Hi, our robotics club wants its own small radio-controlled four-wheel rover for the outdoor course. Members will drive it over dry gravel and rock, put their own experiments on it and reprogram it, so the electronics should stay open to the hand. We'd make about 20 a year. It has to carry the ATmega2560 controller board that our code is written for (102 x 53 mm, standard hole pattern), and run from a 7.4 V lithium pack, because that's what our chargers take. Packs get swapped in the field by hand, without tools, and one switch must cut all the drives.

It should take 0.3 kg of experiments on a clear flat patch of at least 90 x 150 mm, and run for 45 minutes on a pack. A slow walking pace is fine, say 0.4 m/s or more, but it must climb a 15 degree slope fully loaded and turn round within 1.6 m. Loaded and standing level, it should clear 15 mm stones. With one front wheel on a 20 mm stone, the other three should stay on the ground. Sooner or later someone will drive it off an 80 mm step, and it should survive that.

The storage bays are 500 mm long, 300 mm wide and 200 mm high, and it has to go in ready to run, wiring and all. Please keep it under 1.6 kg without the experiments, since the younger ones carry it. We'll stay indoors when it rains.

# The design

**What the ground asks**

At the mass limit plus payload I have 1.9 kg, or 18.6 N. A 15 degree slope takes 4.8 N of that, and I add 0.9 N for rolling on gravel. The 80 mm step is the hard case. I size for a 100 mm fall to keep something in hand.

First question: how does it turn? Skid steering needs no front linkage. But dragging four tyres round on a 287 mm wheelbase takes about 0.7 x 18.6 N x 0.144 m = 1.9 N m. With one motor a side and a 243 mm track, that is 0.39 N m at each 50 mm wheel radius, more than a small gearmotor gives continuously. Four motors would cure it and add about 360 g. So I steer the front wheels with one servo and drive the rear two.

Next, how do four wheels stay down on a 20 mm stone? A rocking front beam would do it with fewer pieces, but it passes a fall straight into the frame. I choose independent sprung arms in front. The rear stays unsprung, except that the wheels have six thin curved spokes that give.

**Driving the rear wheels**

Climbing loaded takes 5.7 N x 0.05 m / 2 = 0.14 N m a wheel. A 37 mm, 6 V, 56:1 gearmotor is rated at 0.22 N m and stalls at 0.9. At its unloaded 107 rpm a 100 mm wheel runs at 0.56 m/s. The wheel sits on a bought 12 mm hexagon coupling, so the gearbox's own bush carries it. That saves a bearing and is a weak spot in a fall.

The wheels are sintered PA12, because curved spokes 2.1 mm thick come out of powder without supports or a mould. Sixteen laser-cut rubber bands, glued into seats, make each tread.

The spokes give about 0.3 mm under the rover's weight, some 12 N/mm. At 1.9 kg each rear wheel carries about 6 N, so a 100 mm fall puts roughly √(2 x 12 x 6 x 100) = 120 N into it, an estimate to be tested. The wheel's middle is 35.5 mm outside the deck's edge, so without help from the cross member below the deck, the bracket's flange sees 4.3 N m. A plain 4 mm flange can't carry that at one bolt, so a saddle 24 mm wide and 12.5 mm deep surrounds the rear bolt: 4,260 / (24 x 12.5² / 6) = 6.8 MPa, across the print layers. It passes 1 mm above the gearbox, so it can't be deeper. The brackets are printed in PETG, each with a 3 mm acrylic face plate outside.

**The front axle**

The lower arms are 70 mm between hinges, with an upper link above each and a bought 1:10 oil shock between tower and arm. The shock acts 32 mm from the inner hinge. The outer hinge moves at 69 mm, and the carrier's tilt adds some 8 percent at the tyre, so the wheel moves 2.3 times as far as the shock. From ride height the shock has 8.8 mm to its bump stop and 6.2 mm out, which gives the wheel 20 mm up and 14 mm down.

The spring has 1 mm wire and 6.5 coils at 14 mm mean diameter: 79,300 / (8 x 14³ x 6.5) = 0.56 N/mm. With the payload on the front patch, each front wheel takes 0.83 N more and rises 8 mm. A 20 mm stone under one wheel adds 10 mm on that side, so 18 of the 20 mm are used. A spring a quarter softer would reach its stop.

Arms, carriers, knuckles, bulkhead and tower are sintered PA12. At 20 rovers a year no mould pays, and these shapes have forks and ribs facing every way. Bores are reamed after sintering, and the hinge pins are hardened stainless, 3 mm. For the fall I allow 100 N at a front wheel, once the bump stop is solid. The shock then pushes with about 100 x 2.3 = 230 N. Some 165 N of that is upward, 19.5 mm behind the middle of the tower's 4 mm plate. Beside the tower's slot 40 mm of width is left: 2 x 165 x 19.5 / (40 x 4² / 6) = 60 MPa, and sintered PA12 breaks near 48. The row of screw holes at its foot is no stronger, so the whole plate must be made 6 mm thick before release, with longer screws at its foot and upper links: 2 x 165 x 20.5 / (40 x 6² / 6) = 28 MPa.

The front wheel turns on two 5 x 11 ball bearings on a fixed stub axle. Its tyre is two O-rings of 5 mm cord, stretched onto a printed rim.

**Steering with one servo**

The front wheels carry about 6 N between them, and the outer tyre ring runs 21 mm from the kingpin. Turning them at a standstill takes 0.7 x 6 x 0.021 = 0.09 N m. The servo is rated at 0.15 N m on a 19 mm arm, which gives 7.9 N in the link and 0.22 N m at the 28 mm steering arms. A sprung saver on its spline takes knocks.

Link, bellcrank, idler and centre link pass the motion on. At 45 degrees of servo the 22 mm bellcrank turns 38 degrees and shifts the centre link 13.5 mm, which turns the wheels about 28 to 31 degrees. Lugs on the carriers stop them at 35. The tie rods' inner balls sit where each rod swings much as arm and upper link do, so bumps hardly steer.

**One plate for everything**

The deck is 280 x 172 x 3 mm acrylic, laser-cut, 170 g. Aluminium of that thickness would weigh about 390 g and would need insulation under members' boards. Acrylic is brittle, though. In the fall each rear bracket alone would bend the deck with 120 N x 46.5 mm = 5.6 N m. Over about 100 mm of deck that is 37 MPa, and holes can double it. Acrylic breaks near 70, so the deck could crack. A cross member therefore ties the two brackets: an 8 mm aluminium hexagon bar, 172 mm long, tapped M3 at both ends, 25 g. The lower rear screws of the face plates hold it, behind the motors and clear of the pack's way out. The wheels push the brackets' feet apart, so the bar only has to pull. It lies 57.5 mm below the deck's middle, which makes 5,580 / 57.5 = 97 N, little for an M3 screw. If one wheel lands alone, the deck still takes half the moment: 19 MPa, or 37 at a hole. The front group hangs below on a printed adapter with a solid spine, 19 mm wide.

**Power and wiring**

The pack is two 18650 cells, 3.2 Ah, in a cradle under the deck. A sponge pushes it against a latch in the floor; a finger presses the latch and a thumb slides the pack out. Plus runs through an 8 A fuse and the main switch at the rear. The driver board has one bridge module a motor, limited to 3 A. The battery's plug there fits no motor socket. The controller lies beside it on spacers, and the radio board stands above the driver board on standoffs. Motor and battery wires and the servo's lead run under the deck and rise through one slot, and no cable crosses a moving joint. The servo's plug isn't keyed, so it needs care. Plus is its middle pin, so turning it round doesn't reverse the supply, but its header should still get a keyed shroud.

**Putting it together**

Bulkhead and tower are joined first. The steering group goes into the adapter, then the bulkhead, then the servo, which slides in from the rear. Arms, uprights, links, shocks and wheels follow. The deck goes on top, then cradle, both drives, the cross member between them, the rear wheels, boards and wiring, and the pack last. A complete drive comes off with two deck screws and its one screw in the cross member, reached between the wheel's spokes, once its two wires are out of their screw terminal and drawn back under the deck. The front wheel's nut lies behind a glued disc, so the rim comes off first, by three screws reached from inside at full lock.

**Check against the brief**

- Storage bay: met. 256 mm wide with the wheels straight, about 155 mm high over the antenna wire, and about 430 mm long, because the controller's power lead loops out behind the wheels.
- Mass: 1.2 kg budgeted. A cautious tally of the pieces drawn, cross member included, comes to 1.42 kg, which still meets 1.6. To be weighed.
- Payload and patch: met. The space between the front deck screws and the antenna is 104 x 172 mm.
- Speed: met on the flat, about 0.55 m/s.
- Slope: met on torque. It needs a friction of about 0.5 at the rear tyres; grip on gravel is to be tested.
- Turning: 1.3 to 1.5 m by the wheel angles. The two front wheels don't aim at quite the same centre, so they scrub a little. To be tested.
- Stones under it: to be tested. About 15 mm under the loaded nose, so nothing to spare, though the shocks' threaded collars can lift it a little; 18 mm under the arms' outer hinges. At full bump the nose comes down to about 2 mm.
- One wheel on 20 mm: met by calculation, with 2 mm of travel left.
- Step of 80 mm: missed by the sum for the shock tower. Once that is thicker, to be tested, deck first, then the brackets' lower rear corners, where the cross member pulls, and the gearmotors' bushes, whose permitted side load the maker has yet to give.
- Run time: both motors at rated torque, the servo stalled and the controller take under 2.8 A, so 3.2 / 2.8 = 1.1 hours. Met.
- Controller: size and hole pattern met. It is drawn without the 2 x 18 header across its end, so the club has to say whether it needs those pins.
- Open electronics: met. Only jumper wires pass over the controller, and its USB socket is at the rear edge.
- Pack voltage, pack change and switch: met.

At full lock and full bump the inner tyre passes the deck by an estimated 3.6 mm, to be checked on the first build. The firmware must hold the motors to 6 V and stop them when the radio goes quiet.

design.py (build123d, millimetres) builds the pieces and their assembly, and ends with product, the parts list, where each made piece names the folder of its shop programs. Its other words: bodies: what moves as one, the first standing still; joins: how the copies of a body hold; joints: a tree, each at 0 in the pose drawn; stops: copies that meet at the end of a range; loops: pins that close a linkage; rolls: how it runs on the floor; springs: their two ends; cables: drawn only; order: each copy with the way it comes from, and how far; show: about six seconds of the product at work; along: threaded on before the wire is fixed; limbs: a latch, tab or flap that bends as part of its piece; carries: the load of its use; yearly: how many are made in a year; spec: the ratings, loads, sizes and flows of such a product; turn: leaves its place by turning; drives: what moves each axis; tools: tool points with their payload. Part 1 of 3:

FILE: design.py
"""A four-wheel rover with a sprung, steered front axle and two driven rear wheels.

x runs from the front axle to the rear. Sizes are given for the right side (+y); the left side mirrors it.
"""

import math

from build123d import *


LEFT, RIGHT = -1, 1
SIDES = (LEFT, RIGHT)
M3, M4 = 3, 4
M3_CLOSE, M3_CLEAR, M4_CLEAR = 3.2, 3.4, 4.5
PILOT_29, PILOT_22 = 2.3, 1.7  # for thread-forming screws of 2.9 and 2.2
M3_WASHER, M4_WASHER, CLIP_T = 0.5, 0.8, 0.6
LEAD_IN = 0.3
RUN = 0.25  # end play of printed hinges

# Deck
DECK_FRONT, DECK_L, DECK_W, DECK_T, DECK_CORNER = 29, 280, 172, 3, 1.5
DECK_UNDER = 82
DECK_TOP = DECK_UNDER + DECK_T
POST_X, POST_Y, POST_D, POST_FOOT = 68, 41, 12, 38
BRACKET_BOLTS_X, BRACKET_BOLT_Y = (217, 274), 75
WIRE_SLOT_AT, WIRE_SLOT_L, WIRE_SLOT_W = (202, 39), 34, 12  # lets the plugs through
CLIPS_X, CLIP_Y = (130, 175), 51  # for the servo's lead
LOOM_CLIP_X, LOOM_Y, LOOM_PITCH, LOOM_WIRES = 238, 38.25, 2.5, 6  # for the power wires

# Rear drive
WHEELBASE = 287
REAR_R, REAR_W, REAR_OUTSIDE = 50, 13, 128
REAR_RIM_R, REAR_RIM_IN_R, REAR_BOSS_D, REAR_BOSS_L = 49.1, 46.2, 24, 14
WHEEL_SCREW_SINK, WHEEL_SCREW_SINK_D = 3, 10
SPOKES, SPOKE_T, SPOKE_SWEEP, SPOKE_MID_R, SPOKE_MID_SWEEP, SPOKE_PHASE = 6, 2.1, 118, 32.5, 58, 10
BANDS, BAND_L, BAND_T, BAND_CORNER = 16, 9, 1.5, 0.5
HEX_AF, HEX_SOCKET_AF, HEX_SOCKET_L = 12, 12.3, 6  # the 12 mm hexagon of model car wheels
HUB_D, HUB_L, HUB_HEX_L, HUB_BORE_L, HUB_SET_SCREW_Z, SET_SCREW_L = 11.8, 20, 7, 12.5, 6, 4
GEARBOX_D, GEARBOX_L, CAN_D, MOTOR_L, MOTOR_TAB_R, MOTOR_TAB_L = 37, 26.5, 34.5, 57, 13, 4
SHAFT_D, SHAFT_L, SHAFT_FLAT, SHAFT_OFFSET, MOTOR_BOSS_D, MOTOR_BOSS_L = 6, 22, 2.5, 7, 12, 6
MOTOR_PCD, MOTOR_THREAD_L, MOTOR_PILOT_L = 31, 4.5, 4  # face of a 37 mm gearmotor
MOTOR_HOLES = [(-SHAFT_OFFSET + MOTOR_PCD / 2 * math.cos(a), MOTOR_PCD / 2 * math.sin(a)) for a in map(math.radians, range(30, 360, 60))]
MOTOR_SCREWS = MOTOR_HOLES[1:5]
PLATE_L, PLATE_H, PLATE_T, PLATE_X, PLATE_Z, PLATE_INSET, PLATE_CORNER, HUB_HOLE_D = 90, 55, 3, -10, -2.5, 6, 1.5, 18
PLATE_BOLTS = [(PLATE_X + i * (PLATE_L / 2 - PLATE_INSET), PLATE_Z + k * (PLATE_H / 2 - PLATE_INSET)) for i in (-1, 1) for k in (-1, 1)]
CROSS_N, CROSS_AF, CROSS_TAP_L = 2, 8, 10  # on this plate bolt, low at the rear, the cross member takes the nut's place
BRACKET_T, BRACKET_WALL, BRACKET_BELOW = 12, 2, 28.5
FLANGE_T, FLANGE_W, FLANGE_FRONT, KNEE_H, KNEE_R, KNEE_T = 4, 18, 210, 38, 20, 1.8
SADDLE_L, SADDLE_H = 24, 12.5
BRACKET_WINDOWS = [(x, z, length, height) for x, length in ((-41, 20), (24, 14)) for z, height in ((7.5, 10), (-10, 14))]  # behind the face plate
M3_INSERT_L = 4
M4_INSERT_HOLE, M4_INSERT_L, INSERT_BOSS_D, INSERT_BOSS_L = 5.6, 8.1, 12, 10  # for M4 heat-set inserts, 6.3 over the knurl

# Front frame
FLOOR_Z, FLOOR_T, FLOOR_W, NOSE_X, SPINE_W, SPINE_TOP = 24, 3.5, 26, -20, 19, 33
BEAM_T, BEAM_UNDER, RAIL_FRONT, RAIL_REAR, RAIL_T = 5, 44, 34, 112, 4
POST_CORE_D, POST_CORE_L = 7.5, 30
SHELF_FRONT, SHELF_TOP, SHELF_T = 56, 52.5, 3  # ties the spine to the two props
BULKHEAD_L, BULKHEAD_TOP, UPSTAND_T, UPSTAND_W, UPSTAND_TOP, SPIGOT_D = 26, 38, 7, 36, 54, 5
BULKHEAD_SCREWS = [(x, y) for x in (-8, 8) for y in (-6.5, 6.5)]
TOWER_T, TOWER_FOOT, TOWER_FOOT_W, TOWER_LOBE_R, TOWER_KNEE, TOWER_NECK, TOWER_TOP_X, TOWER_TOP_T = 4, 39, 24, 5, 67, 79, -4.5, 4
TOWER_BOLT_Y, TOWER_BOLT_Z = 6, 47
DOWEL_Y, DOWEL_D, DOWEL_L, DOWEL_PRESS, DOWEL_SLIP = 13.5, 3, 10, 2.95, 3.05  # two dowels beside the bolts locate the tower

# Suspension
ARM_Y, ARM_Z, ARM_L, ARM_T, ARM_W, ARM_TIP_W, ARM_RAIL, ARM_RIB, HINGE_R = 15, 33, 70, 7, 40, 25, 4, 2.5, 4.5
PIN_D, PIN_BORE, PIN_MOUTH_D, PIN_GROOVE_D, PIN_GROOVE_W, PIN_END, PIN_PLAY = 3, 3.1, 4, 2.3, 0.65, 1.2, RUN
CAMBER, CASTER = 6, 5
CARRIER_L, KINGPIN_OUT, KINGPIN_UP, JAW_T, JAW_R, BACK_IN, BACK_T = 14, 8, 17, 4, 5, 7.5, 4.5
KNUCKLE_D, KNUCKLE_BELOW, KNUCKLE_ABOVE, KINGPIN_HOLE_L = 11, 13, 14, 9.2
SLEEVE_D, SLEEVE_L, SLEEVE_BORE, SLEEVE_EDGE, JAW_BORE = 5.5, 4.5, 3.1, 0.15, 5.6
LOCK, LOCK_LUG_H = 35, 6  # degrees at which the steering arm meets its lug
LINK_X, LINK_IN, LINK_OUT = -9.5, (32, 61), (-8.5, 35)  # upper link: on the tower, on the carrier
SHOCK_X, SHOCK_TOP, SHOCK_FOOT = 4.5, (12, 87), (38, 8.5)  # on the tower, on the arm

# Rod ends: M3, with a hollow 5.8 ball; each is bolted to an ear 4 thick
BALL_D, BALL_L, ROD_END_L, ROD_END_D, ROD_END_THREAD_L, EAR_T, EAR_R = 5.8, 7, 15, 5.5, 8, 4, 3.8
LINK_ROD_L, TIE_ROD_L, TIE_THREAD_L, JAM_NUT_T = 30, 44, 12, 1.5

# Shock: a 1:10 oil shock, 72 between its eyes with 15 of stroke to its bump stop. Measured down from the top eye
CAP_D, CAP_EYE_R, CAP_EYE_W, CAP_EYE_BORE, CAP_CEILING, CAP_END = 15, 4.5, 4, JAW_BORE, 6.2, 13
SHOCK_THREAD_D, BODY_D, BODY_BORE, SEAL_CAP_D, SHAFT_BORE = 12, 11, 8, 10, 3.1
BODY_THREAD_TO, BODY_FLOOR, SEAL_CAP_FROM, BODY_END = 22, 27, 31, 36
COLLAR_D, COLLAR_T, COLLAR_END = 16, 3, 17
SPRING_D, SPRING_WIRE, SPRING_COILS, SPRING_FREE = 15, 1, 6.5, 41.5  # 0.56 N/mm: 3.7 N at ride height; the payload takes 3 of the 8.8 mm to the bump stop
# and up from the lower eye
ROD_FROM, ROD_THREAD_L, PISTON_AT, PISTON_D, PISTON_T = 8, 9, 45, 7.9, 2
RETAINER_AT, RETAINER_T, RETAINER_L, RETAINER_SPIGOT_D, RETAINER_SOCKET_D = 12, 2, 6, 12.6, 5.7
BUMP_STOP_D, BUMP_STOP_T = 7, 3  # keeps the tyre off the deck at full lock

# Steering
STEER_ARM = (28, -4, 8.5)
CRANK_X, CRANK_Y, CRANK_Z, CRANK_FRONT, CRANK_SIDE, CRANK_HUB_D = 48, 12, 36, 22, 22, 11
CRANK_BORE, CRANK_POST_D, CRANK_POST_L = 6, 5.9, 11
TIE_IN, CENTRE_LINK_W = (24.5, 32, 50), 9  # a tie rod from here swings with arm and upper link: the toe stays within 0.4 degrees
SERVO_X, SERVO_L, SERVO_W, SERVO_H, SERVO_SHAFT_Y, SERVO_BASE = 92, 40, 20, 37, 10, 81.5  # standard servo case
SERVO_LUG_AT, SERVO_LUG_T, SERVO_LUG_L, SERVO_HOLES, SPLINE_D, SPLINE_L = 27, 2.5, 54, (10, 48), 6, 4
RELIEF, RELIEF_AT = (7, 4, 4), 6  # where the lead leaves the case
SAVER_R, SAVER_D, SAVER_L, SERVO_TRAVEL = 19, 16, 8, 45

# Front wheel, measured along the axle from the kingpin
TYRE_BORE, TYRE_CORD, TYRES_AT = 65, 5, (13.5, 21)
TYRE_FREE_BORE = 63  # stretched 3 % on the rim
RIM_FROM, RIM_WEB, RIM_WALL, RIM_TO, RIM_R, RIM_RIDGE_R, RIM_DISH_R, RIM_INSIDE_R = 9, 19, 1.2, 28, 34.5, 36, 26, 31.6
DISC_D, DISC_T = 67, 1.5
FRONT_HUB_FROM, FRONT_FLANGE_FROM, FRONT_HUB_D, FRONT_FLANGE_D, FRONT_HUB_HOLE = 8.5, 13.5, 15, 27, 9.4
RIM_SCREWS, RIM_SCREW_R, RIM_SCREW_CLEAR = 3, 10.5, 2.4
BEARING_BORE, BEARING_D, BEARING_W, BEARING_FROM, BEARING_SHOULDER_D = 5, 11, 5, 10, 6.8  # 685
BEARING_TO = BEARING_FROM + 2 * BEARING_W
AXLE_D, AXLE_HEAD_D, AXLE_HEAD_AF, AXLE_HEAD_T, AXLE_FROM, AXLE_SEAT_TO, AXLE_TO = 4.99, 8, 6, 2, -3.5, 19.5, 27.5
AXLE_RELIEF_D, AXLE_RELIEF_L, AXLE_COLLAR_T, AXLE_COLLAR_BORE = 3, 1.4, 1.5, 4.1

# Boards
PCB_T, PITCH, PIN_SIDE, PIN_GRIP, PIN_L = 1.6, 2.54, 0.64, 0.02, 6
SPACER_D, SPACER_L, STANDOFF_L, STANDOFF_STUD_L = 9, 14, 25, 8
BOARD_Z = DECK_TOP + SPACER_L
TAN_Z = BOARD_Z + PCB_T + STANDOFF_L
# The controller has the Mega 2560 pattern. Its sizes run from the corner by the jack, and it lies turned half round.
CONTROLLER_AT, CONTROLLER_L, CONTROLLER_W = (304.6, -4.7), 101.6, 53.34
CONTROLLER_OUTLINE = [(0, 0), (99.06, 0), (99.06, 1.27), (CONTROLLER_L, 3.81), (CONTROLLER_L, 38.1), (99.06, 40.64), (99.06, 50.8), (96.52, CONTROLLER_W), (0, CONTROLLER_W)]
CONTROLLER_BOLTS = [(96.52, 2.54), (66.04, 7.62), (13.97, 2.54)]
CONTROLLER_HOLES = [*CONTROLLER_BOLTS, (66.04, 35.56), (90.17, 50.8), (15.24, 50.8)]
CONTROLLER_REST = (208, -45)  # on the deck: a spacer that it lies on
HEADERS = [  # first contact, row, contacts
    (18.8, 50.8, "SCL SDA AREF GND0 D13 D12 D11 D10 D9 D8"),
    (45.72, 50.8, "D7 D6 D5 D4 D3 D2 D1 D0"),
    (68.58, 50.8, "D14 D15 D16 D17 D18 D19 D20 D21"),
    (27.94, 2.54, "NC IOREF RESET 3V3 5V GND1 GND2 VIN"),
    (50.8, 2.54, "A0 A1 A2 A3 A4 A5 A6 A7"),
    (73.66, 2.54, "A8 A9 A10 A11 A12 A13 A14 A15"),
]
CONTACTS = {name: (x + k * PITCH, y) for x, y, names in HEADERS for k, name in enumerate(names.split())}
SIGNAL_PINS = {"D7": "LEFT_PH", "D6": "LEFT_EN", "D5": "RIGHT_EN", "D4": "RIGHT_PH", "D3": "PULSE", "D14": "RADIO_IN", "D15": "RADIO_OUT"}
SUPPLY_PINS = {"3V3": "REF", "5V": "LOGIC", "GND2": "GND", "A0": "SENSE", "A1": "LEFT_AMPS", "A2": "RIGHT_AMPS"}
BLANKED = ["D9", "D0", "D16", "RESET", "A3", "A11"]  # with these shut, each plug fits in one place and one way round only
HEADER_H, PLUG_H = 8.5, 12
CHIP_AT, USB_AT, BUTTON_AT, CAPACITORS_AT, RESISTORS_AT = (54, 26), (3, 34), (7.5, 47), [(32, 13), (24.5, 13)], [(80, 27), (30, 33)]
REGULATOR_AT, CRYSTAL_AT, USB_CHIP_AT = (7, 18), (41, 25), (15, 33)
JACK_AT, JACK_L, JACK_W, JACK_H, JACK_AXIS, POWER_PLUG_L = (4.76, 7.62), 13.3, 8.9, 11, 6.5, 44  # barrel jack 5.5 x 2.1
STACK_AT, DRIVER_L, DRIVER_W, TAN_L, TAN_W = (204, 5), 97, 62, 103, 66
STACK_HOLES = [(x, y) for x in (209, 296) for y in (10, 62)]
STACK_PINS, STACK_HEADER_AT = 20, (241, 10)
TERMINAL_X, TERMINALS_Y = 214, (21.5, 50.5)  # left and right motor
INLET_AT, INLET_L = (211, 36), 13.6  # between them, the battery's XT30, which no motor plug fits
INLET_PINS_AT, INLET_PIN_HOLE = (INLET_AT[0] + 13.1, INLET_AT[1]), 1.9
BRIDGES, BRIDGE_PINS, BRIDGE_ROWS = [(253.7, y + PITCH) for y in TERMINALS_Y], 7, 5 * PITCH
TERMINAL_W, TERMINAL_L, TERMINAL_H, TERMINAL_PLUG_L, TERMINAL_PLUG_H = 12, 12, 8.6, 10, 15
TAN_TERMINAL_AT, RADIO_AT, RADIO_H, SERVO_HEADER_AT = (297, 28), (250, 52), 21, (214, 28)
GREEN_PADS = {net: (250 + 3.6 * k, 32) for k, net in enumerate(("RADIO_IN", "RADIO_OUT", "PULSE"))}
BLUE_PADS = {net: (266 + 3.2 * k, 15) for k, net in enumerate(("RIGHT_AMPS", "RIGHT_PH", "RIGHT_EN", "LEFT_EN", "LEFT_PH", "REF", "LEFT_AMPS"))}
SUPPLY_PADS = {net: (276 + 4.5 * k, 52) for k, net in enumerate(("GND", "LOGIC", "SENSE"))}
LINK_PADS = [(214, 18), (244, 21)]  # a brown wire takes the pulse over to the servo's header

# Battery cradle
PACK_FRONT, PACK_L, PACK_W, PACK_H, PACK_EDGE_R, PACK_LEADS_Z = 184, 68, 37, 19, 8, 73
PAD_L, PAD_W, PAD_T, PAD_SQUEEZE = 14, 24, 6, 1.6  # soft sponge, 15 kPa: it pushes the pack against the latch with 5 N
CRADLE_WALL, CRADLE_REAR, CRADLE_H, CRADLE_EAR_T, CRADLE_PLAY = 1.6, 306, 26, 4, 0.4
CRADLE_BOLTS = [(x, y) for x in (224, 299) for y in (-26, 26)]
CRADLE_NOTCH_X, CRADLE_NOTCH_L, CRADLE_NOTCH_H = 272, 22, 9
CRADLE_VENTS_X, CRADLE_VENT_L, CRADLE_VENT_H = (206, 236), 22, 14
GUIDES_X, GUIDE_L, GUIDE_REACH = (188, 221, 250), 4, 5
CRADLE_PORT_X, CRADLE_PORT_Z, CRADLE_PORT_L, CRADLE_PORT_H = 266, 65.5, 11, 9
LATCH_W, LATCH_L, LATCH_GAP, LATCH_TAB, BARB_H, BARB_LAND, BARB_RAMP = 17, 24, 1, 4, 2.5, 1, 25  # 6.5 N on the barb let the pack pass, at 1 % of strain
SWITCH_Y, SWITCH_CUTOUT, FUSE_Y, FUSE_D, FUSE_L, PANEL_Z = -9, (13.1, 19.4), 9, 12, 22, 68.5
PLUG_W, PLUG_T, PLUG_L, PLUG_POLES, PLUG_NOSE_L, SOCKET_L, PLUG_PLAY, PACK_PLUG_Y = 10.2, 5.2, 10, 5, 5.2, 7, 0.2, -23.4  # XT30


# ---------------------------------------------------------------- places


def frame(origin, z, x):
    """The location at origin with these directions; x is squared up to z."""
    z, x = Vector(z).normalized(), Vector(x)
    return Plane(Vector(origin), x_dir=x - z * x.dot(z), z_dir=z).location


def sided(place, side):
    """A place, point or direction of the right side, as it lies on that side."""
    if not isinstance(place, Location):
        return Vector(place[0], side * place[1], place[2]) if isinstance(place, tuple) else Vector(place.X, side * place.Y, place.Z)
    plane = Plane(place)
    return frame(*(sided(v, side) for v in (plane.origin, plane.z_dir, plane.x_dir)))


def both(*places):
    return [sided(place, side) for side in SIDES for place in places]


def axis_of(place):
    return Plane(place).z_dir


def contact(name):
    """The mouth of one of the controller's contacts."""
    return ON_CONTROLLER * Pos(*CONTACTS[name], HEADER_H)


def rod_end_at(ball, other):
    """A rod end on a ball, its shank pointing at the other end of the rod."""
    along = (other.position - ball.position).normalized()
    return frame(ball.position, axis_of(ball) - along * axis_of(ball).dot(along), along)


def rod_between(a, b, length):
    along = (b.position - a.position).normalized()
    return frame((a.position + b.position) / 2 + along * length / 2, along, axis_of(a))


FLIP = Rot(180, 0, 0)
OUTWARD = Rot(-90, 0, 0)
ALONG_X, AGAINST_X = Rot(0, 90, 0), Rot(0, -90, 0)

# The arms droop so far that the outer tyre ring stands on the floor.
TYRE_R = (TYRE_BORE + TYRE_CORD) / 2
OUTER_HINGE_Z = TYRE_CORD / 2 + (TYRE_R - KINGPIN_UP) * math.cos(math.radians(CAMBER)) + (KINGPIN_OUT + TYRES_AT[1]) * math.sin(math.radians(CAMBER))
DROOP = math.degrees(math.asin((ARM_Z - OUTER_HINGE_Z) / ARM_L))
ARM = Pos(0, ARM_Y, ARM_Z) * Rot(-DROOP, 0, 0)
CARRIER = ARM * Pos(0, ARM_L, 0) * Rot(DROOP - CAMBER, 0, 0)
KINGPIN_ON_CARRIER = Pos(0, KINGPIN_OUT, KINGPIN_UP) * Rot(0, CASTER, 0)
KNUCKLE = CARRIER * KINGPIN_ON_CARRIER
AXLE = KNUCKLE * OUTWARD
KINGPINS = [KNUCKLE * Pos(0, 0, KNUCKLE_ABOVE), KNUCKLE * Pos(0, 0, -KNUCKLE_BELOW) * FLIP]
INNER_PIN, OUTER_PIN = ARM * ALONG_X, CARRIER * ALONG_X

# Balls: z points to the screw's head.
LINK_IN_BALL = Pos(LINK_X, *LINK_IN) * ALONG_X
LINK_OUT_BALL = CARRIER * Pos(LINK_X, *LINK_OUT) * AGAINST_X
SHOCK_BALL = ARM * Pos(SHOCK_X, *SHOCK_FOOT) * AGAINST_X
TIE_IN_BALL = Pos(*TIE_IN) * AGAINST_X
TIE_OUT_BALL = KNUCKLE * Pos(*STEER_ARM)
CRANK_BALL = Pos(CRANK_X, CRANK_Y + CRANK_SIDE, CRANK_Z - BALL_L / 2) * FLIP
SAVER_BALL = Pos(SERVO_X, SERVO_SHAFT_Y + SAVER_R, CRANK_Z - BALL_L / 2) * FLIP
BALLS = [*both(LINK_IN_BALL, LINK_OUT_BALL, TIE_IN_BALL, TIE_OUT_BALL, SHOCK_BALL), CRANK_BALL, SAVER_BALL]

# Bellcrank (right) and idler (left) carry the centre link as a parallelogram.
CRANK = Pos(CRANK_X, CRANK_Y, CRANK_Z)
CRANK_FOOT = Pos(CRANK_X, CRANK_Y, SPINE_TOP)
CENTRE_PIVOT = CRANK * Pos(-CRANK_FRONT, 0, EAR_T)

SHOCK_PIVOT = Pos(SHOCK_X, *SHOCK_TOP) * ALONG_X
SHOCK_LINE = SHOCK_PIVOT.position - SHOCK_BALL.position
SHOCK_L = SHOCK_LINE.length
SHOCK, SHOCK_ROD = (frame(eye.position, SHOCK_LINE, (1, 0, 0)) for eye in (SHOCK_PIVOT, SHOCK_BALL))
SPRING_L = SHOCK_L - COLLAR_END - RETAINER_AT - RETAINER_T
SHOCK_BUMP = SHOCK_L - BODY_END - RETAINER_AT - RETAINER_L - BUMP_STOP_T
SHOCK_REBOUND = BODY_FLOOR + PISTON_AT - SHOCK_L
JAM_NUTS = [rod_end_at(*ends) * Pos(ROD_END_L, 0, 0) * ALONG_X for a, b in ((LINK_IN_BALL, LINK_OUT_BALL), (TIE_IN_BALL, TIE_OUT_BALL), (CRANK_BALL, SAVER_BALL)) for ends in ((a, b), (b, a))]
ROD_ENDS = [
    *both(*(rod_end_at(*ends) for a, b in ((LINK_IN_BALL, LINK_OUT_BALL), (TIE_IN_BALL, TIE_OUT_BALL)) for ends in ((a, b), (b, a))), rod_end_at(SHOCK_BALL, SHOCK_PIVOT)),
    rod_end_at(CRANK_BALL, SAVER_BALL),
    rod_end_at(SAVER_BALL, CRANK_BALL),
]

SERVO = Pos(SERVO_X, 0, SERVO_BASE) * Rot(0, 180, 0)
SERVO_OUTPUT = SERVO * Pos(0, SERVO_SHAFT_Y, SERVO_H)
SERVO_SEAT_Z = SERVO_BASE - SERVO_LUG_AT
SERVO_SCREWS = [(i * SERVO_HOLES[0] / 2, k * SERVO_HOLES[1] / 2) for i in (-1, 1) for k in (-1, 1)]
TOWER_X = -BULKHEAD_L / 2 - TOWER_T
DOWEL = Pos(UPSTAND_T - BULKHEAD_L / 2, DOWEL_Y, TOWER_BOLT_Z) * AGAINST_X

BRACKET = Pos(WHEELBASE, DECK_W / 2, REAR_R)
MOTOR = BRACKET * OUTWARD * Pos(0, 0, MOTOR_PILOT_L)
PLATES = [Pos(WHEELBASE, side * (DECK_W / 2 + BRACKET_T + PLATE_T / 2) + PLATE_T / 2, REAR_R) * Rot(90, 0, 0) for side in SIDES]
REAR_WHEEL = Pos(WHEELBASE, REAR_OUTSIDE, REAR_R) * Rot(90, 0, 0)
WHEEL_SCREW_SEAT = REAR_WHEEL * Pos(0, 0, WHEEL_SCREW_SINK) * FLIP
REAR_HUB = REAR_WHEEL * Pos(0, 0, REAR_BOSS_L - HEX_SOCKET_L + HUB_L) * FLIP
BAND_SEATS = [Rot(0, 0, 360 * k / BANDS) * Pos(REAR_R - BAND_T, 0, REAR_W / 2) * ALONG_X for k in range(BANDS)]

BOARD_TOP, TAN_TOP = BOARD_Z + PCB_T, TAN_Z + PCB_T
ON_CONTROLLER = Pos(*CONTROLLER_AT, BOARD_TOP) * Rot(0, 0, 180)
JACK = ON_CONTROLLER * Pos(*JACK_AT) * Rot(0, 0, 180)
SPACERS = [*((CONTROLLER_AT[0] - x, CONTROLLER_AT[1] - y) for x, y in CONTROLLER_BOLTS), CONTROLLER_REST, *STACK_HOLES]
INLET = Pos(*INLET_AT, BOARD_TOP + PLUG_T / 2) * Rot(90, 0, 0)
TERMINALS = [*(Pos(TERMINAL_X, y, BOARD_TOP) for y in TERMINALS_Y), Pos(*TAN_TERMINAL_AT, TAN_TOP) * Rot(0, 0, 180)]
CRADLE_FRONT, CRADLE_BOTTOM = PACK_FRONT - CRADLE_PLAY, DECK_UNDER - CRADLE_H
CRADLE_FLOOR = CRADLE_BOTTOM + CRADLE_WALL
PACK_MIDDLE_Z, PACK_STOP = CRADLE_FLOOR + PACK_H / 2, PACK_FRONT + PACK_L + PAD_T - PAD_SQUEEZE
LATCH_ROOT, LATCH_TIP = PACK_FRONT + LATCH_L, PACK_FRONT - BARB_LAND - BARB_H / math.tan(math.radians(BARB_RAMP)) - LATCH_TAB
PACK_PLUG = Pos(CRADLE_FRONT, PACK_PLUG_Y, CRADLE_FLOOR + PLUG_PLAY + PLUG_W / 2)
DECK_BOLTS = [(x, side * y) for side in SIDES for x, y in ((POST_X, POST_Y), *((x, BRACKET_BOLT_Y) for x in BRACKET_BOLTS_X))]
DECK_HOLES = [*((x, y, M4_CLEAR) for x, y in DECK_BOLTS), *((x, y, M3_CLEAR) for x, y in SPACERS + CRADLE_BOLTS)]

ON_FLOOR = (Align.CENTER, Align.CENTER, Align.MIN)
HANGING = (Align.CENTER, Align.CENTER, Align.MAX)


def half_section(*points):
    """The section of a turned piece, from (radius, z) corners."""
    with BuildSketch(Plane.XZ) as section:
        Polygon(*points, align=None)
    return section.sketch


def polar(radius, degrees):
    return (radius * math.cos(math.radians(degrees)), radius * math.sin(math.radians(degrees)))


def handed(part, side):
    return part if side == RIGHT else mirror(part, Plane.XZ)


# ---------------------------------------------------------------- deck and rear drive


def make_deck():
    with BuildPart() as deck:
        with BuildSketch():
            with Locations((DECK_FRONT + DECK_L / 2, 0)):
                RectangleRounded(DECK_L, DECK_W, DECK_CORNER)
            for x, y, d in DECK_HOLES:
                with Locations((x, y)):
                    Circle(d / 2, mode=Mode.SUBTRACT)
            with Locations(WIRE_SLOT_AT):
                SlotOverall(WIRE_SLOT_L, WIRE_SLOT_W, rotation=90, mode=Mode.SUBTRACT)
        extrude(amount=DECK_T)
    return deck.part


def make_bracket(side):
    """Origin on the rear axle, under the deck's edge. A saddle over the gearbox leads the wheel's overhang into the rear bolt."""
    top, nose, wall_front = DECK_UNDER - REAR_R, FLANGE_FRONT - WHEELBASE, PLATE_X - PLATE_L / 2
    front_bolt, rear_bolt = ((x - WHEELBASE, BRACKET_BOLT_Y - DECK_W / 2, top) for x in BRACKET_BOLTS_X)
    with BuildPart() as bracket:
        with BuildSketch(Plane.XZ):
            with Locations((PLATE_X, (top - BRACKET_BELOW) / 2)):
                RectangleRounded(PLATE_L, top + BRACKET_BELOW, PLATE_CORNER)
        extrude(amount=-BRACKET_T)
        with BuildSketch(Plane.XZ):  # pockets round the motor's pad
            with Locations((PLATE_X, (top - FLANGE_T - BRACKET_BELOW + BRACKET_WALL) / 2)):
                RectangleRounded(PLATE_L - 2 * BRACKET_WALL, top - FLANGE_T + BRACKET_BELOW - BRACKET_WALL, 2)
            with Locations((-SHAFT_OFFSET, 0)):
                Circle(GEARBOX_D / 2 + BRACKET_WALL, mode=Mode.SUBTRACT)
                Rectangle(2 * BRACKET_WALL, 2 * top, mode=Mode.SUBTRACT)
            with Locations((rear_bolt[0], top / 2)):
                Rectangle(SADDLE_L, top, mode=Mode.SUBTRACT)
            Rectangle(2 * PLATE_L, BRACKET_WALL, mode=Mode.SUBTRACT)
            for x, z in PLATE_BOLTS:
                with Locations((x + math.copysign(3, x), z + math.copysign(3, z))):
                    RectangleRounded(15, 15, 4, mode=Mode.SUBTRACT)
        extrude(amount=BRACKET_WALL - BRACKET_T, mode=Mode.SUBTRACT)
        with BuildSketch(Plane.XZ):
            for x, z, length, height in BRACKET_WINDOWS:
                with Locations((x, z)):
                    RectangleRounded(length, height, 3)
        extrude(amount=-BRACKET_T, mode=Mode.SUBTRACT)
        with BuildSketch(Plane.XZ) as flange:
            front, rear = rear_bolt[0] - SADDLE_L / 2, rear_bolt[0] + SADDLE_L / 2
            Polygon((nose, top), (nose, top - FLANGE_T), (front, top - FLANGE_T), (front, top - SADDLE_H), (rear, top - SADDLE_H), (rear, top), align=None)
            fillet(flange.vertices().group_by(Axis.X)[1].sort_by(Axis.Y)[-1], 4)
        extrude(amount=FLANGE_W)
        for inset, roof, mode in ((0, 0, Mode.ADD), (KNEE_T, FLANGE_T, Mode.SUBTRACT)):  # a rounded, hollow knee carries the flange's nose
            with BuildSketch(Plane.XZ.offset(inset - KNEE_T)) as knee:
                with Locations((nose + inset, top - roof)):
                    Rectangle(wall_front + BRACKET_WALL - nose - inset, KNEE_H - roof - inset, align=(Align.MIN, Align.MAX))
                fillet(knee.vertices().group_by(Axis.X)[0].sort_by(Axis.Y)[0], KNEE_R - inset)
            extrude(amount=FLANGE_W + KNEE_T, mode=mode)
        with Locations(Plane.XZ):
            with Locations((-SHAFT_OFFSET, 0)):
                Hole(GEARBOX_D / 2 + 0.2, MOTOR_PILOT_L)
            Hole(HUB_HOLE_D / 2)
            with Locations(*PLATE_BOLTS, *MOTOR_SCREWS):
                Hole(M3_CLEAR / 2)
        with Locations(front_bolt):
            Cylinder(INSERT_BOSS_D / 2, INSERT_BOSS_L, align=HANGING)
        with Locations(front_bolt, rear_bolt):
            CounterSinkHole(M4_INSERT_HOLE / 2, M4_INSERT_HOLE / 2 + LEAD_IN, INSERT_BOSS_L, 90)
    return handed(bracket.part, side)


def make_left_bracket():
    return make_bracket(LEFT)


def make_right_bracket():
    return make_bracket(RIGHT)


def make_face_plate():
    with BuildPart() as plate:
        with BuildSketch():
            with Locations((PLATE_X, PLATE_Z)):
                RectangleRounded(PLATE_L, PLATE_H, PLATE_CORNER)
            Circle(HUB_HOLE_D / 2, mode=Mode.SUBTRACT)
            with Locations(*PLATE_BOLTS, *MOTOR_SCREWS):
                Circle(M3_CLEAR / 2, mode=Mode.SUBTRACT)
        extrude(amount=PLATE_T)
    return plate.part


def make_cross_member():
    """A hexagon bar that keeps the brackets' feet from spreading in a fall. Origin at its left end."""
    with BuildPart() as bar:
        with BuildSketch():
            RegularPolygon(CROSS_AF / 2, 6, major_radius=False)
        extrude(amount=DECK_W)
        with Locations(Pos(0, 0, DECK_W), FLIP):
            Hole(M3 / 2, CROSS_TAP_L)
    return bar.part


def make_rear_wheel():
    """z = 0 is the outer face."""
    with BuildLine() as spine:
        ThreePointArc(polar(REAR_BOSS_D / 2 - 1, -SPOKE_PHASE), polar(SPOKE_MID_R, -SPOKE_PHASE - SPOKE_MID_SWEEP), polar(REAR_RIM_IN_R + 1.3, -SPOKE_PHASE - SPOKE_SWEEP))
    with BuildSketch() as spoke:
        SlotArc(spine.edge(), SPOKE_T)
    with BuildPart() as wheel:
        with BuildSketch() as plan:
            Circle(REAR_RIM_R)
            Circle(REAR_RIM_IN_R, mode=Mode.SUBTRACT)
            Circle(REAR_BOSS_D / 2)
            with PolarLocations(0, SPOKES):
                add(spoke.sketch)
            roots = [v for v in plan.vertices() if round(v.center().length, 3) in (REAR_BOSS_D / 2, REAR_RIM_IN_R) and abs(v.Y) > 0.01]
            fillet(roots, 0.6)
            with PolarLocations(REAR_R - BAND_T, BANDS):
                Rectangle(BAND_T, BAND_L + 0.3, align=(Align.MIN, Align.CENTER), mode=Mode.SUBTRACT)
        extrude(amount=REAR_W)
        Cylinder(REAR_BOSS_D / 2 - 1, REAR_BOSS_L, align=ON_FLOOR)
        with BuildSketch(Plane.XY.offset(REAR_BOSS_L)):
            RegularPolygon(HEX_SOCKET_AF / 2, 6, major_radius=False)
        extrude(amount=-HEX_SOCKET_L, mode=Mode.SUBTRACT)
        chamfer(wheel.faces().sort_by(Axis.Z)[-1].inner_wires()[0].edges(), LEAD_IN)
        with Locations(FLIP):
            CounterBoreHole(M4_CLEAR / 2, WHEEL_SCREW_SINK_D / 2, WHEEL_SCREW_SINK)
    return wheel.part


def make_tread_band():
    with BuildPart() as band:
        with BuildSketch():
            RectangleRounded(REAR_W, BAND_L, BAND_CORNER)
        extrude(amount=BAND_T)
    return band.part


# ---------------------------------------------------------------- front frame


def make_adapter():
    """Carries bulkhead, bellcrank, idler and servo, and hangs under the deck by its two posts."""
    floor_top, beam_rear, rail_y = FLOOR_Z + FLOOR_T, POST_X + BEAM_T / 2, SERVO_W + 0.4
    with BuildPart() as adapter:
        with BuildSketch(Plane.XY.offset(FLOOR_Z)):
            with Locations(((NOSE_X + beam_rear) / 2, 0)):
                floor = Rectangle(beam_rear - NOSE_X, FLOOR_W)
            fillet(floor.vertices().group_by(Axis.X)[0], 6)
        extrude(amount=FLOOR_T)
        with BuildSketch(Plane.XZ):  # the spine is solid: it alone holds the front axle against twisting
            Polygon((BULKHEAD_L / 2 + RUN, FLOOR_Z), (POST_X, FLOOR_Z), (POST_X, SHELF_TOP), (SHELF_FRONT, SHELF_TOP), (SHELF_FRONT, SPINE_TOP), (BULKHEAD_L / 2 + RUN, SPINE_TOP), align=None)
        extrude(amount=SPINE_W / 2, both=True)
        with Locations((SHELF_FRONT, 0, SHELF_TOP)):
            Box(POST_X - SHELF_FRONT, 2 * (rail_y + RAIL_T), SHELF_T, align=(Align.MIN, Align.CENTER, Align.MAX))
        with BuildSketch(Plane.YZ.offset(POST_X)) as beam:
            Polygon(*((s * y, z) for s in SIDES for y, z in [(FLOOR_W / 2, FLOOR_Z), (FLOOR_W / 2, BEAM_UNDER), (POST_Y, BEAM_UNDER), (POST_Y, DECK_UNDER)][::s]), align=None)
            fillet(beam.vertices().group_by(Axis.Y)[1].sort_by(Axis.X)[1:3], 3)
            with Locations((0, (BEAM_UNDER + DECK_UNDER) / 2 + 2)):
                RectangleRounded(34, 25, 5, mode=Mode.SUBTRACT)
                with Locations(*((side * (rail_y + 2 * RAIL_T + POST_Y - POST_D / 2) / 2, 0) for side in SIDES)):
                    SlotOverall(25, 5, rotation=90, mode=Mode.SUBTRACT)
        extrude(amount=BEAM_T / 2, both=True)
        with Locations(*((POST_X, side * POST_Y, POST_FOOT) for side in SIDES)):
            Cylinder(POST_D / 2, DECK_UNDER - POST_FOOT, align=ON_FLOOR)
            Cylinder(POST_CORE_D / 2, POST_CORE_L, align=ON_FLOOR, mode=Mode.SUBTRACT)
        with Locations(*both(CRANK_FOOT)):
            Cylinder(CRANK_HUB_D / 2, SPINE_TOP - FLOOR_Z, align=HANGING)
        for side in SIDES:
            with BuildSketch(Plane.XZ.offset(-side * (rail_y + RAIL_T / 2))):  # props under the deck's front edge
                Polygon((RAIL_FRONT, DECK_UNDER), (RAIL_FRONT, DECK_UNDER - 14), (SHELF_FRONT, SHELF_TOP), (POST_X, SHELF_TOP), (POST_X, DECK_UNDER), align=None)
                with Locations((CRANK_X + 6, DECK_UNDER - 11.5)):
                    RectangleRounded(17, 15, 4, mode=Mode.SUBTRACT)
            extrude(amount=RAIL_T / 2, both=True)
            with BuildSketch(Plane.XZ.offset(-side * (rail_y + RAIL_T))):  # servo seats; the right window is open to the rear, where the lead slides in
                Polygon((POST_X, DECK_UNDER), (POST_X, SERVO_SEAT_Z), (SERVO_X + SERVO_W / 2, SERVO_SEAT_Z), (RAIL_REAR, DECK_UNDER - 8), (RAIL_REAR, DECK_UNDER), align=None)
                with Locations((POST_X + BEAM_T + 2, DECK_UNDER - 8.5)):
                    RectangleRounded(RAIL_REAR - POST_X if side == RIGHT else 30, 10, 3, align=(Align.MIN, Align.CENTER), mode=Mode.SUBTRACT)
            extrude(amount=RAIL_T, both=True)
        with Locations((RAIL_REAR - RAIL_T, 0, DECK_UNDER)):
            Box(2 * RAIL_T, 2 * rail_y + 2, RAIL_T, align=HANGING)
        with Locations(*((POST_X, side * POST_Y, DECK_UNDER) for side in SIDES)):
            CounterSinkHole(M4_INSERT_HOLE / 2, M4_INSERT_HOLE / 2 + LEAD_IN, INSERT_BOSS_L, 90)
        with Locations(*((SERVO_X + x, y, SERVO_SEAT_Z) for x, y in SERVO_SCREWS)):
            Cylinder(PILOT_29 / 2, 11.5, align=ON_FLOOR, mode=Mode.SUBTRACT)
        with Locations(*(Pos(x, y, FLOOR_Z) * FLIP for x, y in [*BULKHEAD_SCREWS, (CRANK_X, -CRANK_Y), (CRANK_X, CRANK_Y)])):
            CounterSinkHole(M3_CLEAR / 2, 3.36, SPINE_TOP - FLOOR_Z, 90)
        with Locations((0, 0, floor_top)):
            CounterSinkHole(SPIGOT_D / 2 + 0.15, SPIGOT_D / 2 + 0.5, FLOOR_T, 90)
    return adapter.part


def make_bulkhead():
    bottom, front = FLOOR_Z + FLOOR_T, -BULKHEAD_L / 2
    with BuildPart() as bulkhead:
        with BuildSketch(Plane.YZ):
            with Locations((0, (bottom + BULKHEAD_TOP) / 2)):
                RectangleRounded(2 * ARM_Y, BULKHEAD_TOP - bottom, 1)
            with Locations((-ARM_Y, ARM_Z), (ARM_Y, ARM_Z)):
                Circle(HINGE_R)
        extrude(amount=BULKHEAD_L / 2, both=True)
        with BuildSketch(Plane.YZ.offset(front)):
            with Locations((0, BULKHEAD_TOP)):
                upstand = Rectangle(UPSTAND_W, UPSTAND_TOP - BULKHEAD_TOP, align=(Align.CENTER, Align.MIN))
            fillet(upstand.vertices().group_by(Axis.Y)[-1], 4)
        extrude(amount=UPSTAND_T)
        with BuildSketch(Plane.XZ):
            Polygon((front + UPSTAND_T, BULKHEAD_TOP), (-front - 2, BULKHEAD_TOP), (front + UPSTAND_T, UPSTAND_TOP - 1), align=None)
        extrude(amount=1.2, both=True)
        revolve(half_section((0, bottom), (SPIGOT_D / 2, bottom), (SPIGOT_D / 2, bottom - 1.5), (SPIGOT_D / 2 - 0.5, bottom - 2), (0, bottom - 2)))
        with Locations(*(Pos(x, y, bottom) * FLIP for x, y in BULKHEAD_SCREWS)):
            Hole((M3 + 1) / 2, 6)
        with Locations(Plane.YZ):
            with Locations((-ARM_Y, ARM_Z), (ARM_Y, ARM_Z)):
                Hole(PIN_BORE / 2, BULKHEAD_L)
            with Locations((-TOWER_BOLT_Y, TOWER_BOLT_Z), (TOWER_BOLT_Y, TOWER_BOLT_Z)):
                Hole(M3_CLEAR / 2, BULKHEAD_L)
        with Locations(*both(DOWEL)):
            Hole(DOWEL_PRESS / 2, UPSTAND_T)
    return bulkhead.part


def make_shock_tower():
    (ear_y, ear_z), (top_y, top_z), r = LINK_IN, SHOCK_TOP, TOWER_LOBE_R
    rear, top_front, top = TOWER_X + TOWER_T, TOWER_TOP_X - TOWER_TOP_T, top_z + r + 1
    half = [(TOWER_FOOT_W / 2, TOWER_FOOT), (ear_y + r, ear_z - r), (ear_y + r, ear_z + r), (top_y + r + 2, TOWER_KNEE + 4), (top_y + r, top_z + r), (top_y - r, top_z + r), (3, top_z - 2)]
    with BuildPart() as tower:
        with BuildSketch(Plane.YZ.offset(TOWER_X)) as outline:
            Polygon(*((s * y, z) for s in SIDES for y, z in half[::s]), align=None)
            fillet(outline.vertices(), 3.5)
            with Locations((0, ear_z + 1)):
                SlotOverall(34, 9, mode=Mode.SUBTRACT)
        extrude(amount=TOWER_TOP_X - TOWER_X)
        with BuildSketch(Plane.XZ):  # it leans back over the shocks
            Polygon((TOWER_X, TOWER_FOOT), (rear, TOWER_FOOT), (rear, TOWER_KNEE), (TOWER_TOP_X, TOWER_NECK), (TOWER_TOP_X, top), (top_front, top), (top_front, TOWER_NECK + 2), (TOWER_X, TOWER_KNEE + 2), align=None)
        extrude(amount=ear_y + 2 * r, both=True, mode=Mode.INTERSECT)
        with BuildSketch(Plane.YZ.offset(TOWER_TOP_X)):
            with Locations((-top_y, top_z), (top_y, top_z)):
                Circle(3.6)
        extrude(amount=SHOCK_X - SLEEVE_L / 2 - TOWER_TOP_X)
        with BuildSketch(Plane.YZ):
            for y, z, d in ((ear_y, ear_z, M3_CLOSE), (top_y, top_z, M3_CLOSE), (TOWER_BOLT_Y, TOWER_BOLT_Z, M3_CLEAR), (DOWEL_Y, TOWER_BOLT_Z, DOWEL_SLIP)):
                with Locations((-y, z), (y, z)):
                    Circle(d / 2)
        extrude(amount=-TOWER_X, both=True, mode=Mode.SUBTRACT)
    return tower.part


# ---------------------------------------------------------------- suspension and steering


def make_arm(side):
    """Origin on the inner hinge, y along the arm."""
    root, tip, root_gap, tip_gap = ARM_W / 2, ARM_TIP_W / 2, BULKHEAD_L / 2 + RUN, CARRIER_L / 2 + RUN
    near, far, lug_x = 7, ARM_L - 8, SHOCK_X + BALL_L / 2
    half = [(root_gap, near), (root_gap, 0), (root, 0), (root, near + 3), (tip, far - 2), (tip, ARM_L), (tip_gap, ARM_L), (tip_gap, far)]
    window = [(s * x, y) for s in SIDES for x, y in [(root - ARM_RAIL, near + ARM_RAIL), (tip - ARM_RAIL + 0.5, far - ARM_RAIL)][::s]]
    with BuildPart() as arm:
        with BuildSketch() as plan:
            Polygon(*((s * x, y) for s in SIDES for x, y in half[::s]), align=None)
            Polygon(*window, align=None, mode=Mode.SUBTRACT)
            with BuildLine():
                Line(window[0], window[2])
                Line(window[1], window[3])
            trace(line_width=ARM_RIB)
            with Locations((lug_x + EAR_T / 2, SHOCK_FOOT[0])):
                Rectangle(EAR_T, 18)
        extrude(amount=ARM_T / 2, both=True)
        for y, inner, outer in ((0, root_gap, root), (ARM_L, tip_gap, tip)):
            with Locations(*(Pos(s * (inner + outer) / 2, y, 0) * ALONG_X for s in SIDES)):
                Cylinder(HINGE_R, outer - inner)
        with BuildSketch(Plane.YZ.offset(lug_x)) as lug:
            with Locations((SHOCK_FOOT[0], 0)):
                Trapezoid(18, SHOCK_FOOT[1] + EAR_R + 0.5, 66, align=(Align.CENTER, Align.MIN))
            fillet(lug.vertices().group_by(Axis.Y)[-1], EAR_R)
        extrude(amount=EAR_T)
        with Locations(Pos(-root, 0, 0) * AGAINST_X, Pos(-tip, ARM_L, 0) * AGAINST_X):
            CounterSinkHole(PIN_BORE / 2, PIN_MOUTH_D / 2, ARM_W, 90)
        with Locations(Pos(lug_x, *SHOCK_FOOT) * ALONG_X):
            Hole(M3_CLOSE / 2)
    return handed(arm.part, side)


def make_left_arm():
    return make_arm(LEFT)


def make_right_arm():
    return make_arm(RIGHT)


def make_carrier(side):
    """Origin on the outer hinge."""
    kingpin, back = Plane(KINGPIN_ON_CARRIER), BACK_IN + BACK_T
    lower, upper = -KNUCKLE_BELOW - RUN - JAW_T, KNUCKLE_ABOVE + RUN
    with BuildPart() as carrier:
        Cylinder(HINGE_R, CARRIER_L, rotation=(0, 90, 0))
        for z in (lower, upper):
            with BuildSketch(kingpin.offset(z)):
                Circle(JAW_R)
                Rectangle(2 * JAW_R, back, align=(Align.CENTER, Align.MAX))
            extrude(amount=JAW_T)
        with BuildSketch(kingpin.offset(lower)):  # the back is cut away behind, where the steering arm swings
            with Locations((-JAW_R, -back)):
                Rectangle(JAW_R + 2, BACK_T, align=(Align.MIN, Align.MIN))
        extrude(amount=upper + JAW_T - lower)
        with BuildSketch(kingpin.offset(STEER_ARM[2] - BALL_L / 2)):  # the lug that limits the lock
            swing = math.radians(LOCK) - math.atan2(STEER_ARM[1], STEER_ARM[0])
            face = [((depth * math.cos(swing) - EAR_R) / math.sin(swing), -depth) for depth in (BACK_IN, back)]
            Polygon((0, -back), *face[::-1], (0, -BACK_IN), align=None)
        extrude(amount=-LOCK_LUG_H)
        with BuildSketch(Plane.YZ.offset(LINK_X + BALL_L / 2)):
            with Locations(LINK_OUT):
                Circle(EAR_R + 0.4)
            Polygon((LINK_OUT[0] - 3, LINK_OUT[1] - 2.5), (-3.5, KINGPIN_UP), (0, KINGPIN_UP), (0, LINK_OUT[1]), (LINK_OUT[0] + 1, LINK_OUT[1] + 4), align=None)
        extrude(amount=EAR_T)
        with Locations(Plane.YZ):
            Hole(PIN_BORE / 2, CARRIER_L)
            with Locations(LINK_OUT):
                Hole(M3_CLOSE / 2, CARRIER_L)
        with Locations(kingpin):
            Hole(JAW_BORE / 2, upper + 2 * JAW_T)
    return handed(carrier.part, side)


def make_left_carrier():
    return make_carrier(LEFT)


def make_right_carrier():
    return make_carrier(RIGHT)


def make_knuckle(side):
    """Origin where the axle crosses the kingpin."""
    (arm_x, arm_y, ball_z), r = STEER_ARM, KNUCKLE_D / 2
    with BuildPart() as knuckle:
        with Locations((0, 0, -KNUCKLE_BELOW)):
            Cylinder(r, KNUCKLE_BELOW + KNUCKLE_ABOVE, align=ON_FLOOR)
        chamfer(knuckle.edges().filter_by(GeomType.CIRCLE), 0.8)
        with BuildSketch():
            Polygon((0, 0), (r - 0.5, 0), (r - 0.5, r + 0.5), (BEARING_SHOULDER_D / 2, FRONT_HUB_FROM - 0.5), (BEARING_SHOULDER_D / 2, BEARING_FROM), (0, BEARING_FROM), align=None)
        revolve(axis=Axis.Y)
        with BuildSketch(Plane.XY.offset(ball_z - BALL_L / 2)):
            SlotCenterPoint((arm_x / 2, arm_y / 2), (arm_x, arm_y), 2 * EAR_R)
        extrude(amount=-EAR_T)
        with Locations((arm_x, arm_y)):
            Hole(M3_CLOSE / 2)
        with Locations((0, AXLE_FROM, 0)):  # takes the flats of the axle's head
            Box(AXLE_HEAD_D + 1, r, AXLE_HEAD_AF + 0.3, align=(Align.CENTER, Align.MAX, Align.CENTER), mode=Mode.SUBTRACT)
        with Locations(Plane.XZ):
            Hole(BEARING_BORE / 2)
        with Locations(Pos(0, 0, KNUCKLE_ABOVE), Pos(0, 0, -KNUCKLE_BELOW) * FLIP):
            Hole(PILOT_29 / 2, KINGPIN_HOLE_L)
    return handed(knuckle.part, side)


def make_left_knuckle():
    return make_knuckle(LEFT)


def make_right_knuckle():
    return make_knuckle(RIGHT)


def make_hinge_pin(span):
    """A ground pin with a groove for an E-clip on each side of the span."""
    r, groove, a = PIN_D / 2, PIN_GROOVE_D / 2, span / 2 + PIN_PLAY
    b, end = a + PIN_GROOVE_W, a + PIN_GROOVE_W + PIN_END
    half = [(r, a), (groove, a), (groove, b), (r, b), (r, end - LEAD_IN), (r - LEAD_IN, end), (0, end)]
    with BuildPart() as pin:
        revolve(half_section(*((x, s * z) for s in SIDES for x, z in half[::s])))
    return pin.part


def make_inner_pin():
    return make_hinge_pin(ARM_W)


def make_outer_pin():
    return make_hinge_pin(ARM_TIP_W)


def make_bush(d, bore, length, edge=LEAD_IN):
    with BuildPart() as bush:
        Cylinder(d / 2, length, align=ON_FLOOR)
        if edge:
            chamfer(bush.edges().filter_by(GeomType.CIRCLE), edge)
        Hole(bore / 2)
    return bush.part


def make_pivot_sleeve():
    return make_bush(SLEEVE_D, SLEEVE_BORE, SLEEVE_L, SLEEVE_EDGE)


def make_bellcrank_post():
    return make_bush(CRANK_POST_D, SLEEVE_BORE, CRANK_POST_L)


def make_crank(*holes):
    """Origin on its pivot, at the underside of its arms."""
    with BuildPart() as crank:
        with BuildSketch():
            for x, y in holes:
                SlotCenterPoint((x / 2, y / 2), (x, y), 2 * EAR_R)
        extrude(amount=EAR_T)
        with Locations((0, 0, SPINE_TOP + RUN - CRANK_Z)):
            Cylinder(CRANK_HUB_D / 2, CRANK_POST_L - 2 * RUN, align=ON_FLOOR)
        Hole(CRANK_BORE / 2)
        with Locations(*holes):
            Hole(M3_CLOSE / 2)
    return crank.part


def make_bellcrank():
    return make_crank((-CRANK_FRONT, 0), (0, CRANK_SIDE))


def make_idler():
    return make_crank((-CRANK_FRONT, 0))


def make_centre_link():
    """Rides on two sleeves; an ear at each end takes a tie rod's ball."""
    (ball_x, ball_y, ball_z), (x, _, z) = TIE_IN, CENTRE_PIVOT.position
    under, ear_x = z + RUN, ball_x + BALL_L / 2
    with BuildPart() as link:
        with BuildSketch(Plane.XY.offset(under)):
            with Locations((x, 0)):
                SlotCenterToCenter(2 * ball_y - EAR_R, CENTRE_LINK_W, rotation=90)
        extrude(amount=EAR_T)
        with BuildSketch(Plane.YZ.offset(ear_x)):
            for side in SIDES:
                Polygon(*((side * y, z) for y, z in [(ball_y - 3 * EAR_R, under), (ball_y + EAR_R, under), (ball_y + EAR_R, ball_z), (ball_y - EAR_R, ball_z), (ball_y - 3 * EAR_R, under + EAR_T)][::side]), align=None)
                with Locations((side * ball_y, ball_z)):
                    Circle(EAR_R)
                    Circle(M3_CLOSE / 2, mode=Mode.SUBTRACT)
        extrude(amount=EAR_T)
        with Locations(*both(CENTRE_PIVOT)):
            Hole(JAW_BORE / 2)
    return link.part

def make_tie_rod():
    with BuildPart() as rod:
        Cylinder(M3 / 2, TIE_ROD_L, align=HANGING)
        chamfer(rod.edges().filter_by(GeomType.CIRCLE), LEAD_IN)
    return rod.part


def make_spring():
    return make_bush(SPRING_D, SPRING_D - 2 * SPRING_WIRE, SPRING_L, 0)  # the room that its coils take


# ---------------------------------------------------------------- front wheel; z runs along the axle from the kingpin


def make_stub_axle():
    r, head, back, thread = AXLE_D / 2, AXLE_HEAD_D / 2, AXLE_FROM - AXLE_HEAD_T, AXLE_SEAT_TO + AXLE_RELIEF_L
    with BuildPart() as axle:
        revolve(half_section((0, back), (head, back), (head, AXLE_FROM), (r, AXLE_FROM), (r, AXLE_SEAT_TO - LEAD_IN), (r - LEAD_IN, AXLE_SEAT_TO), (AXLE_RELIEF_D / 2, AXLE_SEAT_TO), (AXLE_RELIEF_D / 2, thread), (M4 / 2, thread), (M4 / 2, AXLE_TO - 0.5), (M4 / 2 - 0.5, AXLE_TO), (0, AXLE_TO)))
        Box(2 * AXLE_HEAD_D, AXLE_HEAD_AF, 4 * AXLE_TO, mode=Mode.INTERSECT)
    return axle.part


def make_axle_collar():
    return make_bush(BEARING_SHOULDER_D, AXLE_COLLAR_BORE, AXLE_COLLAR_T, 0)


def make_front_hub():
    r, flange, seat, hole = FRONT_HUB_D / 2, FRONT_FLANGE_D / 2, BEARING_D / 2, FRONT_HUB_HOLE / 2
    with BuildPart() as hub:
        revolve(half_section((hole, FRONT_HUB_FROM), (r - 0.5, FRONT_HUB_FROM), (r, FRONT_HUB_FROM + 0.5), (r, FRONT_FLANGE_FROM), (flange - 0.5, FRONT_FLANGE_FROM), (flange, FRONT_FLANGE_FROM + 0.5), (flange, BEARING_TO - LEAD_IN), (flange - LEAD_IN, BEARING_TO), (seat + LEAD_IN, BEARING_TO), (seat, BEARING_TO - LEAD_IN), (seat, BEARING_FROM), (hole, BEARING_FROM)))
        with PolarLocations(RIM_SCREW_R, RIM_SCREWS):
            Hole(RIM_SCREW_CLEAR / 2, 2 * BEARING_TO)
    return hub.part


def make_front_rim():
    """Hollow from the outside, where the disc closes it. Its three screws come out from inside at full lock, and it uncovers the axle's nut."""
    web_out, seat_out, recess, hole = RIM_WEB + RIM_WALL, BEARING_TO + AXLE_COLLAR_T, FRONT_FLANGE_D / 2 + 0.15, FRONT_HUB_HOLE / 2
    dish = [(hole, BEARING_TO), (recess, BEARING_TO), (recess, RIM_WEB), (RIM_DISH_R - 2, RIM_WEB), (RIM_DISH_R, RIM_WEB - 2), (RIM_DISH_R, RIM_FROM)]
    tread = [(RIM_R - 0.8, RIM_FROM), (RIM_R, RIM_FROM + 0.8), (RIM_R, TYRES_AT[0]), (RIM_RIDGE_R, TYRES_AT[0]), (RIM_RIDGE_R, TYRES_AT[1]), (RIM_R, TYRES_AT[1]), (RIM_R, RIM_TO - 0.8), (RIM_R - 0.8, RIM_TO)]
    hollow = [(RIM_INSIDE_R, RIM_TO), (RIM_INSIDE_R, RIM_FROM + RIM_WALL), (RIM_DISH_R + RIM_WALL, RIM_FROM + RIM_WALL), (RIM_DISH_R + RIM_WALL, RIM_WEB - 1.3), (RIM_DISH_R - 1.3, web_out), (recess + 2, web_out), (recess + 1, seat_out), (hole, seat_out)]
    with BuildPart() as rim:
        with BuildSketch(Plane.XZ):
            Polygon(*dish, *tread, *hollow, align=None)
            with Locations(*((TYRE_R, at) for at in TYRES_AT)):
                Circle(TYRE_CORD / 2, mode=Mode.SUBTRACT)
        revolve()
        with Locations((0, 0, seat_out)):
            with PolarLocations(RIM_SCREW_R, RIM_SCREWS):
                Cylinder(2.6, RIM_TO - seat_out - 1, align=ON_FLOOR)
                Hole(PILOT_22 / 2, RIM_TO)
    return rim.part


def make_wheel_disc():
    with BuildPart() as disc:
        Cylinder(DISC_D / 2, DISC_T, align=ON_FLOOR)
    return disc.part


# ---------------------------------------------------------------- boards and battery cradle


def make_board(length, width, pins=()):
    """Origin at the front left corner."""
    with BuildPart() as board:
        with BuildSketch():
            Rectangle(length, width, align=(Align.MIN, Align.MIN))
            for (x, y), d in [*((at, M3_CLOSE) for at in STACK_HOLES), *((at, INLET_PIN_HOLE) for at in pins)]:
                with Locations((x - STACK_AT[0], y - STACK_AT[1])):
                    Circle(d / 2, mode=Mode.SUBTRACT)
        extrude(amount=PCB_T)
    return board.part


def make_driver_board():
    x, y = INLET_PINS_AT
    return make_board(DRIVER_L, DRIVER_W, [(x, y + side * PLUG_POLES / 2) for side in SIDES])


def make_radio_board():
    return make_board(TAN_L, TAN_W)
